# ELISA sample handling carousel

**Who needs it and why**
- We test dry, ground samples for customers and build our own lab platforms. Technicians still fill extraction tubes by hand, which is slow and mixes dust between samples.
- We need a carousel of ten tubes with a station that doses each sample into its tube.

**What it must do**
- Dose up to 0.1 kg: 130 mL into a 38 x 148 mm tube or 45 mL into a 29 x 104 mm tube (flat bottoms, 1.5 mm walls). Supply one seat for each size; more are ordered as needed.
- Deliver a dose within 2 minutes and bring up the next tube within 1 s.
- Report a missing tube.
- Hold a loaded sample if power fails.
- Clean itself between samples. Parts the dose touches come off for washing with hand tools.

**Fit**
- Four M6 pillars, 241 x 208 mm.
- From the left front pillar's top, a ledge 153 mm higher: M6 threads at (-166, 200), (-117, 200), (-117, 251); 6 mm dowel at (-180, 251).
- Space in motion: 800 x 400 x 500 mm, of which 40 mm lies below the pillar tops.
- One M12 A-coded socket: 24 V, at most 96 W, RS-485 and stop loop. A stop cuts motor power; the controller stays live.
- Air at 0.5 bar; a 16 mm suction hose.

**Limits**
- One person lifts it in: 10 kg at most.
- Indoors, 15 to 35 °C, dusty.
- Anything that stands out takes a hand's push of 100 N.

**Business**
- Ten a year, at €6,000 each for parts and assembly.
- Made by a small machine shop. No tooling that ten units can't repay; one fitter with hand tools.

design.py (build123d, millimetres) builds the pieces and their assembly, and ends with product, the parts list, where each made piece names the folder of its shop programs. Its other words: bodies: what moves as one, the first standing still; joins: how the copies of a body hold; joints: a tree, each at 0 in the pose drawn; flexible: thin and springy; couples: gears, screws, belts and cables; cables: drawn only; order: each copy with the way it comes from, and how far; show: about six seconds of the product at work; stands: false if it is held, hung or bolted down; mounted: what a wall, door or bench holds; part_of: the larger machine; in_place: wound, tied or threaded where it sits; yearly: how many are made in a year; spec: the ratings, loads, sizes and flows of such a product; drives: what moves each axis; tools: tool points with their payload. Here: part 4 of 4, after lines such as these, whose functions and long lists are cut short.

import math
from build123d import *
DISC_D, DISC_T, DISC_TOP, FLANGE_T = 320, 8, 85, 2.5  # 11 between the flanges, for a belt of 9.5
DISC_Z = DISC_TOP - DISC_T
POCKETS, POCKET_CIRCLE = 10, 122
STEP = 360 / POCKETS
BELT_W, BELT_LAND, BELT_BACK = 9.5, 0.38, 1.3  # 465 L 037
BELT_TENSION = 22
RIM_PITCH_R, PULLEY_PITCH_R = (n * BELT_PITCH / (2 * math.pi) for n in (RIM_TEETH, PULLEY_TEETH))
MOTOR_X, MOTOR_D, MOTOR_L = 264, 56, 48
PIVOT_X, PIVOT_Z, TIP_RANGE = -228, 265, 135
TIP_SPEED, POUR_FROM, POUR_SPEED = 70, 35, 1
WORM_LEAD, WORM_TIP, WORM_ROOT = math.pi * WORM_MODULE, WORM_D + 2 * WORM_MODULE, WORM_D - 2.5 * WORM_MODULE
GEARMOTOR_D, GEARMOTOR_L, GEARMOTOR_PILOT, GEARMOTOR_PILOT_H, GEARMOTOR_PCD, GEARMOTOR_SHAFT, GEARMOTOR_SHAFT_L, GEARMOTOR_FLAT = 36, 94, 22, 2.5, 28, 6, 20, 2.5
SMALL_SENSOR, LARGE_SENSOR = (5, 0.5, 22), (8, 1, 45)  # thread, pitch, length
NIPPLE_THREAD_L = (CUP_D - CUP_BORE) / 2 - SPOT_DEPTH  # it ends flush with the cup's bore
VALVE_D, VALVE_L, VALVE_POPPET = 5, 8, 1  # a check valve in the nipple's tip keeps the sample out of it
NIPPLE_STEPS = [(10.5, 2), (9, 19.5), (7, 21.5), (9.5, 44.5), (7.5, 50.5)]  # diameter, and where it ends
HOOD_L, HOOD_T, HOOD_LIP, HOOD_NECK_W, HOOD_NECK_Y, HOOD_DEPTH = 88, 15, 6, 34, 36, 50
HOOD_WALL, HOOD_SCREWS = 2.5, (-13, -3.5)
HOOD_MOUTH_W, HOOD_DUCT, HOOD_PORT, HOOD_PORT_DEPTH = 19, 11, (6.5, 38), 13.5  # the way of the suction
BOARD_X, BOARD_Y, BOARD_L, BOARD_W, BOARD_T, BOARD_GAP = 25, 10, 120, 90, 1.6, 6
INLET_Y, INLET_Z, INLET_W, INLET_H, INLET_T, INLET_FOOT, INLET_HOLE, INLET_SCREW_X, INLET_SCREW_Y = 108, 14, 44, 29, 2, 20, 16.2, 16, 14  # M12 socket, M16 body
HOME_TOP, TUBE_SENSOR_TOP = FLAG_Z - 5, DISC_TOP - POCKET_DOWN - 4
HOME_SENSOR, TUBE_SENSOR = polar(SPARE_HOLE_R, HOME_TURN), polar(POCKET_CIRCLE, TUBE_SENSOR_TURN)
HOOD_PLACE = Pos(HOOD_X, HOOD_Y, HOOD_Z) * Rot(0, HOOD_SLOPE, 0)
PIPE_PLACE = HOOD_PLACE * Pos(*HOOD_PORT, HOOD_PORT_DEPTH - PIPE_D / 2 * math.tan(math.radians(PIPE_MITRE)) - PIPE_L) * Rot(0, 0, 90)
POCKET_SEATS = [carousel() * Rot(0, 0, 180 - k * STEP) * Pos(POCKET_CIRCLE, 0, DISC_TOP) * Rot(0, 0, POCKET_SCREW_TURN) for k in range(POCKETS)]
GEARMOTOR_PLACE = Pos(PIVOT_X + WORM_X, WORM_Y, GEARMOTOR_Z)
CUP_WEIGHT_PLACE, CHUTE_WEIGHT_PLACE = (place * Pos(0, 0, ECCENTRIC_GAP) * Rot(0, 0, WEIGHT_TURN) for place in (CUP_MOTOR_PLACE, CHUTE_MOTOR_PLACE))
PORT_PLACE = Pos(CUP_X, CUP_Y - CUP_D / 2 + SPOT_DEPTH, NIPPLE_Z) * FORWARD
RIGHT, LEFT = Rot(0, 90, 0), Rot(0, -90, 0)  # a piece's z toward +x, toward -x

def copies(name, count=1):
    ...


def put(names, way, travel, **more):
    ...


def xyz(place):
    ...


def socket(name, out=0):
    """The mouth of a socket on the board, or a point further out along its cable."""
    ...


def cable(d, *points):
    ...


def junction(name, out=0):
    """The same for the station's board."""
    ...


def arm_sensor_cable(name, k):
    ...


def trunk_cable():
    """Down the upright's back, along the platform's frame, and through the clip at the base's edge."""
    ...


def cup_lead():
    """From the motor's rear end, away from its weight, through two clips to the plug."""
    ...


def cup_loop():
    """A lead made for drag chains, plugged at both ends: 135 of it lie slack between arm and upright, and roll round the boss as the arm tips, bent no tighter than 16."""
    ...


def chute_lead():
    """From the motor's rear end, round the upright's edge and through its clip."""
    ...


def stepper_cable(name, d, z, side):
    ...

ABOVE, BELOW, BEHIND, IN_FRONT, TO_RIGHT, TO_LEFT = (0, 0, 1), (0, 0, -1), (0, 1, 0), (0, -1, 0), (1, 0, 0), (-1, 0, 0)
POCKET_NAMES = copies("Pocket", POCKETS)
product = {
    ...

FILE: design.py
    # Supply: 24 V from the platform's 10 A unit, on two pins a pole of the M12 socket, through the 4 A fuse F1; its other pins carry RS-485 and the stop loop, fused at 0.1 A.
    # Motor rail: 24 V 3 A behind the relay K1 and the switch Q3, which the platform's stop button and cover switch each cut. Q3 ramps the rail, so that K1 closes on no load;
    # the controller reads the rail behind each, and won't start if one has stuck. Logic rail: 5 V 0.5 A from the converter U1; it stays live.
    # Stepper, 1.5 A: driver A2, fused at 2 A, cable "stepper". Its encoder: 5 V, inputs of A1, cable "encoder", screened, on a plug of five ways; the stepper's has four.
    # Gear motor, limited to 0.8 A so that gears and stop bear a stall: H-bridge U2, fused at 1.25 A; its encoder: 5 V, inputs of A1; both by the cable "tip".
    # The worm holds the arm, helped by the motor's own drag and by U2, which shorts it at rest: no brake.
    # Cup vibrator, 0.3 A: switch Q1, fused at 0.5 A, cable "cup", with a plug at each end of its loop. Chute vibrator, 0.15 A: switch Q2, fused at 0.25 A, cable "chute".
    # Home, tube, rest and pour sensors: 24 V 10 mA, PNP, fused together at 0.2 A, through dividers to inputs of A1, by the cables of their names.
    # The station's five cables end on its own board; one cable of 14 cores, plugged at both ends, leads from there to the controller.
    # The tube sensor, four steps from the chute, looks up through pocket and sleeve or holder at the tube's own floor, 8.5 or 53 away.
    "cables": [
        cable(5, ((BOARD_X, INLET_Y - 15, INLET_Z), IN_FRONT), socket("host", 12), socket("host")),
        cable(3, ((*HOME_SENSOR, HOME_TOP - LARGE_SENSOR[2]), BELOW), ((HOME_SENSOR[0] + 12, HOME_SENSOR[1] + 3, 8), (1, 0.1, 0)), socket("home", 10), socket("home")),
        cable(3, ((*TUBE_SENSOR, TUBE_SENSOR_TOP - LARGE_SENSOR[2]), BELOW), ((TUBE_SENSOR[0] - 12, TUBE_SENSOR[1] + 1, 3), TO_LEFT), socket("tube", 10), socket("tube")),
        stepper_cable("stepper", 4.5, 14, 2.4),
        stepper_cable("encoder", 4, 5, -2.6),
        trunk_cable(),
        cable(4.5, (xyz(GEARMOTOR_PLACE * Pos(2 - GEARMOTOR_D / 2, 0, 5 - GEARMOTOR_L)), TO_LEFT), (xyz(GEARMOTOR_PLACE * Pos(-48, -12, -66)), (0, -0.6, 0.8)),
              (xyz(GEARMOTOR_PLACE * Pos(-50, -36, -40)), (0, -0.7, 0.7)), junction("tip", 12), junction("tip")),
        arm_sensor_cable("rest", 0),
        arm_sensor_cable("pour", 1),
        cup_lead(),
        cup_loop(),
        chute_lead(),
    ],
    "order": [
        {"put": ["Base plate-1"]},
        put("Spindle-1", ABOVE, 20),
        put(copies("Spindle screw", 4), ABOVE, 60),
        put(["Home sensor-1", "Tube sensor-1"], BELOW, 50),
        put(copies("Sensor nut", 2), ABOVE, 50),
        put(copies("Board standoff", 4), BELOW, 20),
        put("Control board-1", BELOW, 20),
        put(copies("Board screw", 4), BELOW, 20),
        {"group": "inlet", "steps": [{"put": ["Socket bracket-1"]}, put("Host socket-1", BEHIND, 30), put("Host socket nut-1", IN_FRONT, 30)]},
        put("@inlet", BELOW, 30),
        put(["Base clip-1", "Trunk clip-2"], BELOW, 30),
        put(copies("Socket bracket screw", 2) + copies("Base clip screw", 2), BELOW, 40),
        {"group": "hub", "steps": [
            {"put": ["Hub-1"]},
            put(["Hub bearing inner ring-2", "Hub bearing outer ring-2"], BELOW, 50),
            put("Hub spacer-1", BELOW, 40),
            put("Spindle spacer-1", BELOW, 40),
            put(["Hub bearing inner ring-1", "Hub bearing outer ring-1"], BELOW, 30),
            put("Hub circlip-1", BELOW, 20)]},
        {"group": "carousel", "steps": [
            {"put": ["Disc-1"]},
            put(copies("Rim dowel", 2), BELOW, 20),
            put("Toothed rim-1", BELOW, 20),
            put(copies("Rim screw", POCKETS), BELOW, 25),
            put(POCKET_NAMES, ABOVE, 30),
            put(copies("Grip ring", POCKETS), ABOVE, 40),
            put("@hub", BELOW, 30),
            put(copies("Hub screw", POCKETS), BELOW, 50),
            put("Flag spacer-1", BELOW, 40),
            put("Flag screw-1", BELOW, 50)]},
        {"group": "drive", "steps": [
            {"put": ["Motor plate-1"]},
            put(["Stepper-1", "Stepper shaft-1"], BELOW, 40),
            put(copies("Stepper screw", 4), BELOW, 60),
            put("Pulley-1", ABOVE, 40),
            put("Pulley set screw-1", BEHIND, 60),
            put("Pulley set screw-2", TO_LEFT, 60),
            put(copies("Idler post", 2), ABOVE, 40),
            put(copies("Post screw", 2), BELOW, 60),
            put(["Idler inner ring-1", "Idler outer ring-1"], ABOVE, 30),
            put(["Idler inner ring-2", "Idler outer ring-2"], ABOVE, 30),
            put(copies("Idler screw", 2), ABOVE, 30)]},
        put(copies("Plate spacer", 4), ABOVE, 70),
        put("@drive", ABOVE, 70),
        put(copies("Plate screw", 4), ABOVE, 70),
        put("@carousel", ABOVE, 60),
        put("Wave washer-1", ABOVE, 30),
        put("End washer-1", ABOVE, 30),
        put("End screw-1", ABOVE, 30),
        {"group": "cap", "steps": [{"put": ["Hub cap-1"]}, put("Cap ring-1", BELOW, 15)]},
        put("@cap", ABOVE, 30),
        {"put": ["Belt-1"], "in_place": "wound"},  # endless: laid over the flanges with the plate slid in, then tensioned

        {"group": "sleeve", "steps": [
            {"put": ["Bearing sleeve-1"]},
            put(["Rear bearing inner ring-1", "Rear bearing outer ring-1"], IN_FRONT, 80),
            put("Bearing spacer-1", IN_FRONT, 70),
            put(["Arm bearing inner ring-1", "Arm bearing outer ring-1"], IN_FRONT, 30),
            put("Sleeve circlip-1", IN_FRONT, 25),
            put("Shaft seal-1", IN_FRONT, 20)]},
        {"group": "shaft", "steps": [{"put": ["Arm shaft-1"]}, put("Stop pin-1", IN_FRONT, 25)]},
        {"group": "housing", "steps": [{"put": ["Gear housing-1"]}, put("Worm bush-1", BELOW, 45), put("Gear pin-1", BEHIND, 35)]},
        {"group": "layshaft", "steps": [{"put": ["Pinion-1"]}, put("Worm wheel-1", BEHIND, 15), put("Pinion bush-1", BEHIND, 15)]},
        {"group": "output gear", "steps": [{"put": ["Output gear-1"]}, put("Target screw-1", BEHIND, 20)]},
        {"group": "worm", "steps": [{"put": ["Worm shaft-1"]}, put("Worm-1", ABOVE, 35), put("Worm pin-1", BEHIND, 20)]},
        {"group": "worm drive", "steps": [
            {"put": ["Motor flange-1"]},
            put(["Worm bearing inner ring-1", "Worm bearing outer ring-1"], ABOVE, 15),
            put("@worm", ABOVE, 20),
            put("Worm circlip-1", BELOW, 15),
            put(["Gear motor-1", "Gear motor shaft-1"], BELOW, 30),
            put(copies("Gear motor screw", 4), ABOVE, 60),
            put("Worm set screw-1", BEHIND, 25)]},
        {"group": "frame", "steps": [
            {"put": ["Frame-1"]},
            put(copies("Frame insert", 4), BEHIND, 15),
            put(copies("Retainer insert", 4), BELOW, 15),
            put("Cup ring-1", ABOVE, 15),
            put("Seat ring-1", BELOW, 15),
            put("Cup plate-1", BELOW, 30),
            put("Seat pad-1", BELOW, 15),
            put("Cup retainer-1", BELOW, 15),
            put(copies("Retainer screw", 4), BELOW, 15)]},
        {"group": "coupler", "steps": [{"put": ["Cup coupler-1"]}, put("Coupler clip-1", ABOVE, 30)]},
        {"group": "arm", "steps": [
            {"put": ["Arm-1"]},
            put("Arm clip-1", BEHIND, 20),
            put("Arm clip screw-1", IN_FRONT, 20),
            put("Arm clip nut-1", BEHIND, 20),
            put("@frame", IN_FRONT, 20),
            put(copies("Frame screw", 4), BEHIND, 30),
            put("@coupler", BEHIND, 20),
            put("Coupler clip screw-1", BEHIND, 20)]},
        {"group": "nipple", "steps": [{"put": ["Inlet nipple-1"]}, put("Check valve-1", BEHIND, 15), put("Nipple ring-1", BEHIND, 15)]},
        {"group": "cup motor", "steps": [
            {"put": ["Cup vibrator-1", "Cup vibrator shaft-1"]},
            put("Cup eccentric-1", BEHIND, 15),
            put("Eccentric set screw-1", CUP_WEIGHT_PLACE.x_axis.direction, 20)]},
        {"group": "cup shaker", "steps": [
            {"put": ["Cup clamp-1"]},
            put("@cup motor", IN_FRONT, 60),
            put(["Cup clamp screw-1", "Clamp clip-1"], TO_LEFT, 40),
            put("Clamp clip screw-1", TO_LEFT, 20)]},

        {"group": "chute motor", "steps": [
            {"put": ["Chute vibrator-1", "Chute vibrator shaft-1"]},
            put("Eccentric-1", IN_FRONT, 15),
            put("Eccentric set screw-2", CHUTE_WEIGHT_PLACE.x_axis.direction, 20)]},
        {"group": "chute", "steps": [
            {"put": ["Chute-1"]},
            put("Chute clamp-1", BELOW, 50),
            put(copies("Long leg", 2) + copies("Short leg", 2), BELOW, 60),
            put("@chute motor", BEHIND, 50),
            put("Chute clamp screw-1", TO_LEFT, 70),
            put(copies("Bobbin", 4), BELOW, 25)]},
        {"group": "shelf", "steps": [
            {"put": ["Shelf-1"]},
            put("@chute", ABOVE, 30),
            put("Hood bracket-1", BEHIND, 60),
            put(copies("Bobbin nut", 4) + copies("Foot screw", 2), BELOW, 35)]},
        {"group": "hood", "steps": [{"put": ["Chute hood-1"]}, put("Hood pipe-1", -HOOD_PLACE.z_axis.direction, 20)]},
        {"group": "station", "steps": [
            {"put": ["Upright-1"]},
            put("Lead clip-1", IN_FRONT, 20),
            put("Lead clip screw-1", IN_FRONT, 20),
            put("Station bracket-1", BEHIND, 20),
            put(copies("Upright screw", 4), BEHIND, 100),
            put(copies("Station board standoff", 3) + ["Trunk clip-1", "Lead clip-2"], BEHIND, 20),
            put("Station board-1", BEHIND, 20),
            put(copies("Station board screw", 3) + ["Trunk clip screw-1", "Lead clip screw-2"], BEHIND, 20),
            put("@sleeve", IN_FRONT, 80),
            put(copies("Standoff", 4), BEHIND, 70),
            put("@housing", BEHIND, 30),
            put(copies("Sleeve screw", 3) + copies("Housing screw", 4), BEHIND, 40),
            put("@shaft", IN_FRONT, 110),
            put("Gear spacer-1", BEHIND, 40),
            {"put": ["Key-1"], "path": [[5, 0, 0], [0, 30, 0]]},
            put("@output gear", BEHIND, 30),
            put("Shaft nut-1", BEHIND, 20),
            put("@layshaft", BEHIND, 30),
            put("@worm drive", BELOW, 45, lead=WORM_LEAD, at=xyz(GEARMOTOR_PLACE)),
            put(copies("Flange screw", 2), BELOW, 110),
            put("Gear cover-1", BEHIND, 20),
            put(copies("Cover screw", 4) + copies("Arm sensor", 2) + ["Cover clip-1"], BEHIND, 30),
            put(copies("Arm sensor nut", 2) + ["Cover clip screw-1"], BEHIND, 30),
            put("@arm", IN_FRONT, 30),
            put(copies("Arm screw", 4), IN_FRONT, 100),
            put("@cup shaker", BELOW, 20),
            put(copies("Cup screw", 4), BELOW, 50),
            put("Cup-1", ABOVE, 150),
            put("Cup lock screw-1", TO_LEFT, 30),
            put("@nipple", IN_FRONT, 30),
            put("@shelf", TO_RIGHT, 130),
            put(copies("Shelf screw", 2), IN_FRONT, 120),
            put("@hood", HOOD_PLACE.z_axis.direction, 100),
            put(copies("Hood screw", 2), BEHIND, 45)]},
        put("Tube sleeve-1", ABOVE, 50),
        put("Pocket set screw-1", (POCKET_SEATS[0] * RIGHT).z_axis.direction, 15),
        put("Pocket set screw-2", (POCKET_SEATS[0] * LEFT).z_axis.direction, 15),
        put("Tube holder-1", ABOVE, 50),
        put(["Large tube-1", "Slim tube-1"], ABOVE, 100),
        put("@station", ABOVE, 100),
        put(copies("Platform screw", 2), ABOVE, 130),
    ],
    "show": [
        {"move": {"tip": POUR_FROM}, "seconds": 0.8},
        {"move": {"tip": TIP_RANGE, "shake cup": 14400, "shake chute": 14400}, "seconds": (TIP_RANGE - POUR_FROM) / POUR_SPEED / 20, "steady": True},
        {"move": {"tip": 0}, "seconds": 2},
        {"move": {"index": STEP}, "seconds": 0.6},
        {"move": {"index": 5 * STEP}, "seconds": 2},
    ],
    "spec": {
        "grams": 9000,
        "volts": 24, "watts": 96,
        "mates": [["Motor plate-1", "NEMA 23"]],
        # Between samples, with no tube under the lip and both vibrators on, 1 L of air a second blows the tipped cup out while the hood draws off 8
        "flows": [
            {"of": "air", "bar": 0.5, "in": xyz(PORT_PLACE * Pos(0, 0, NIPPLE_STEPS[-1][1] - 2)), "out": xyz(PORT_PLACE * Pos(0, 0, VALVE_POPPET + 2 - NIPPLE_THREAD_L)), "bore": 2.5},
            {"of": "air", "bar": 0.1, "in": xyz(HOOD_PLACE * Pos(HOOD_PORT[0], HOOD_WALL + HOOD_MOUTH_W + 2, HOOD_T / 2)), "out": xyz(PIPE_PLACE * Pos(0, 0, 2)), "bore": 9}],
        "loads": [  # a stall of the tipping drive, the belt's pull, and a hand's push on what stands out
            {"joint": "tip", "newton_metres": 5.5},
            {"on": "Pulley-1", "newtons": 2 * BELT_TENSION, "way": [-1, 0, 0], "at": [MOTOR_X + PULLEY_PITCH_R - BELT_LAND, 0, DISC_Z]},
            {"on": "Frame-1", "newtons": 100, "way": [0, 1, 0]},
            {"on": "Inlet nipple-1", "newtons": 100, "way": [0, 0, -1]},
            {"on": "Chute hood-1", "newtons": 100, "way": [0, 0, -1]},
            {"on": "Disc-1", "newtons": 100, "way": [0, 0, -1], "at": [0, 10 - DISC_D / 2, DISC_TOP]}],
    },
}
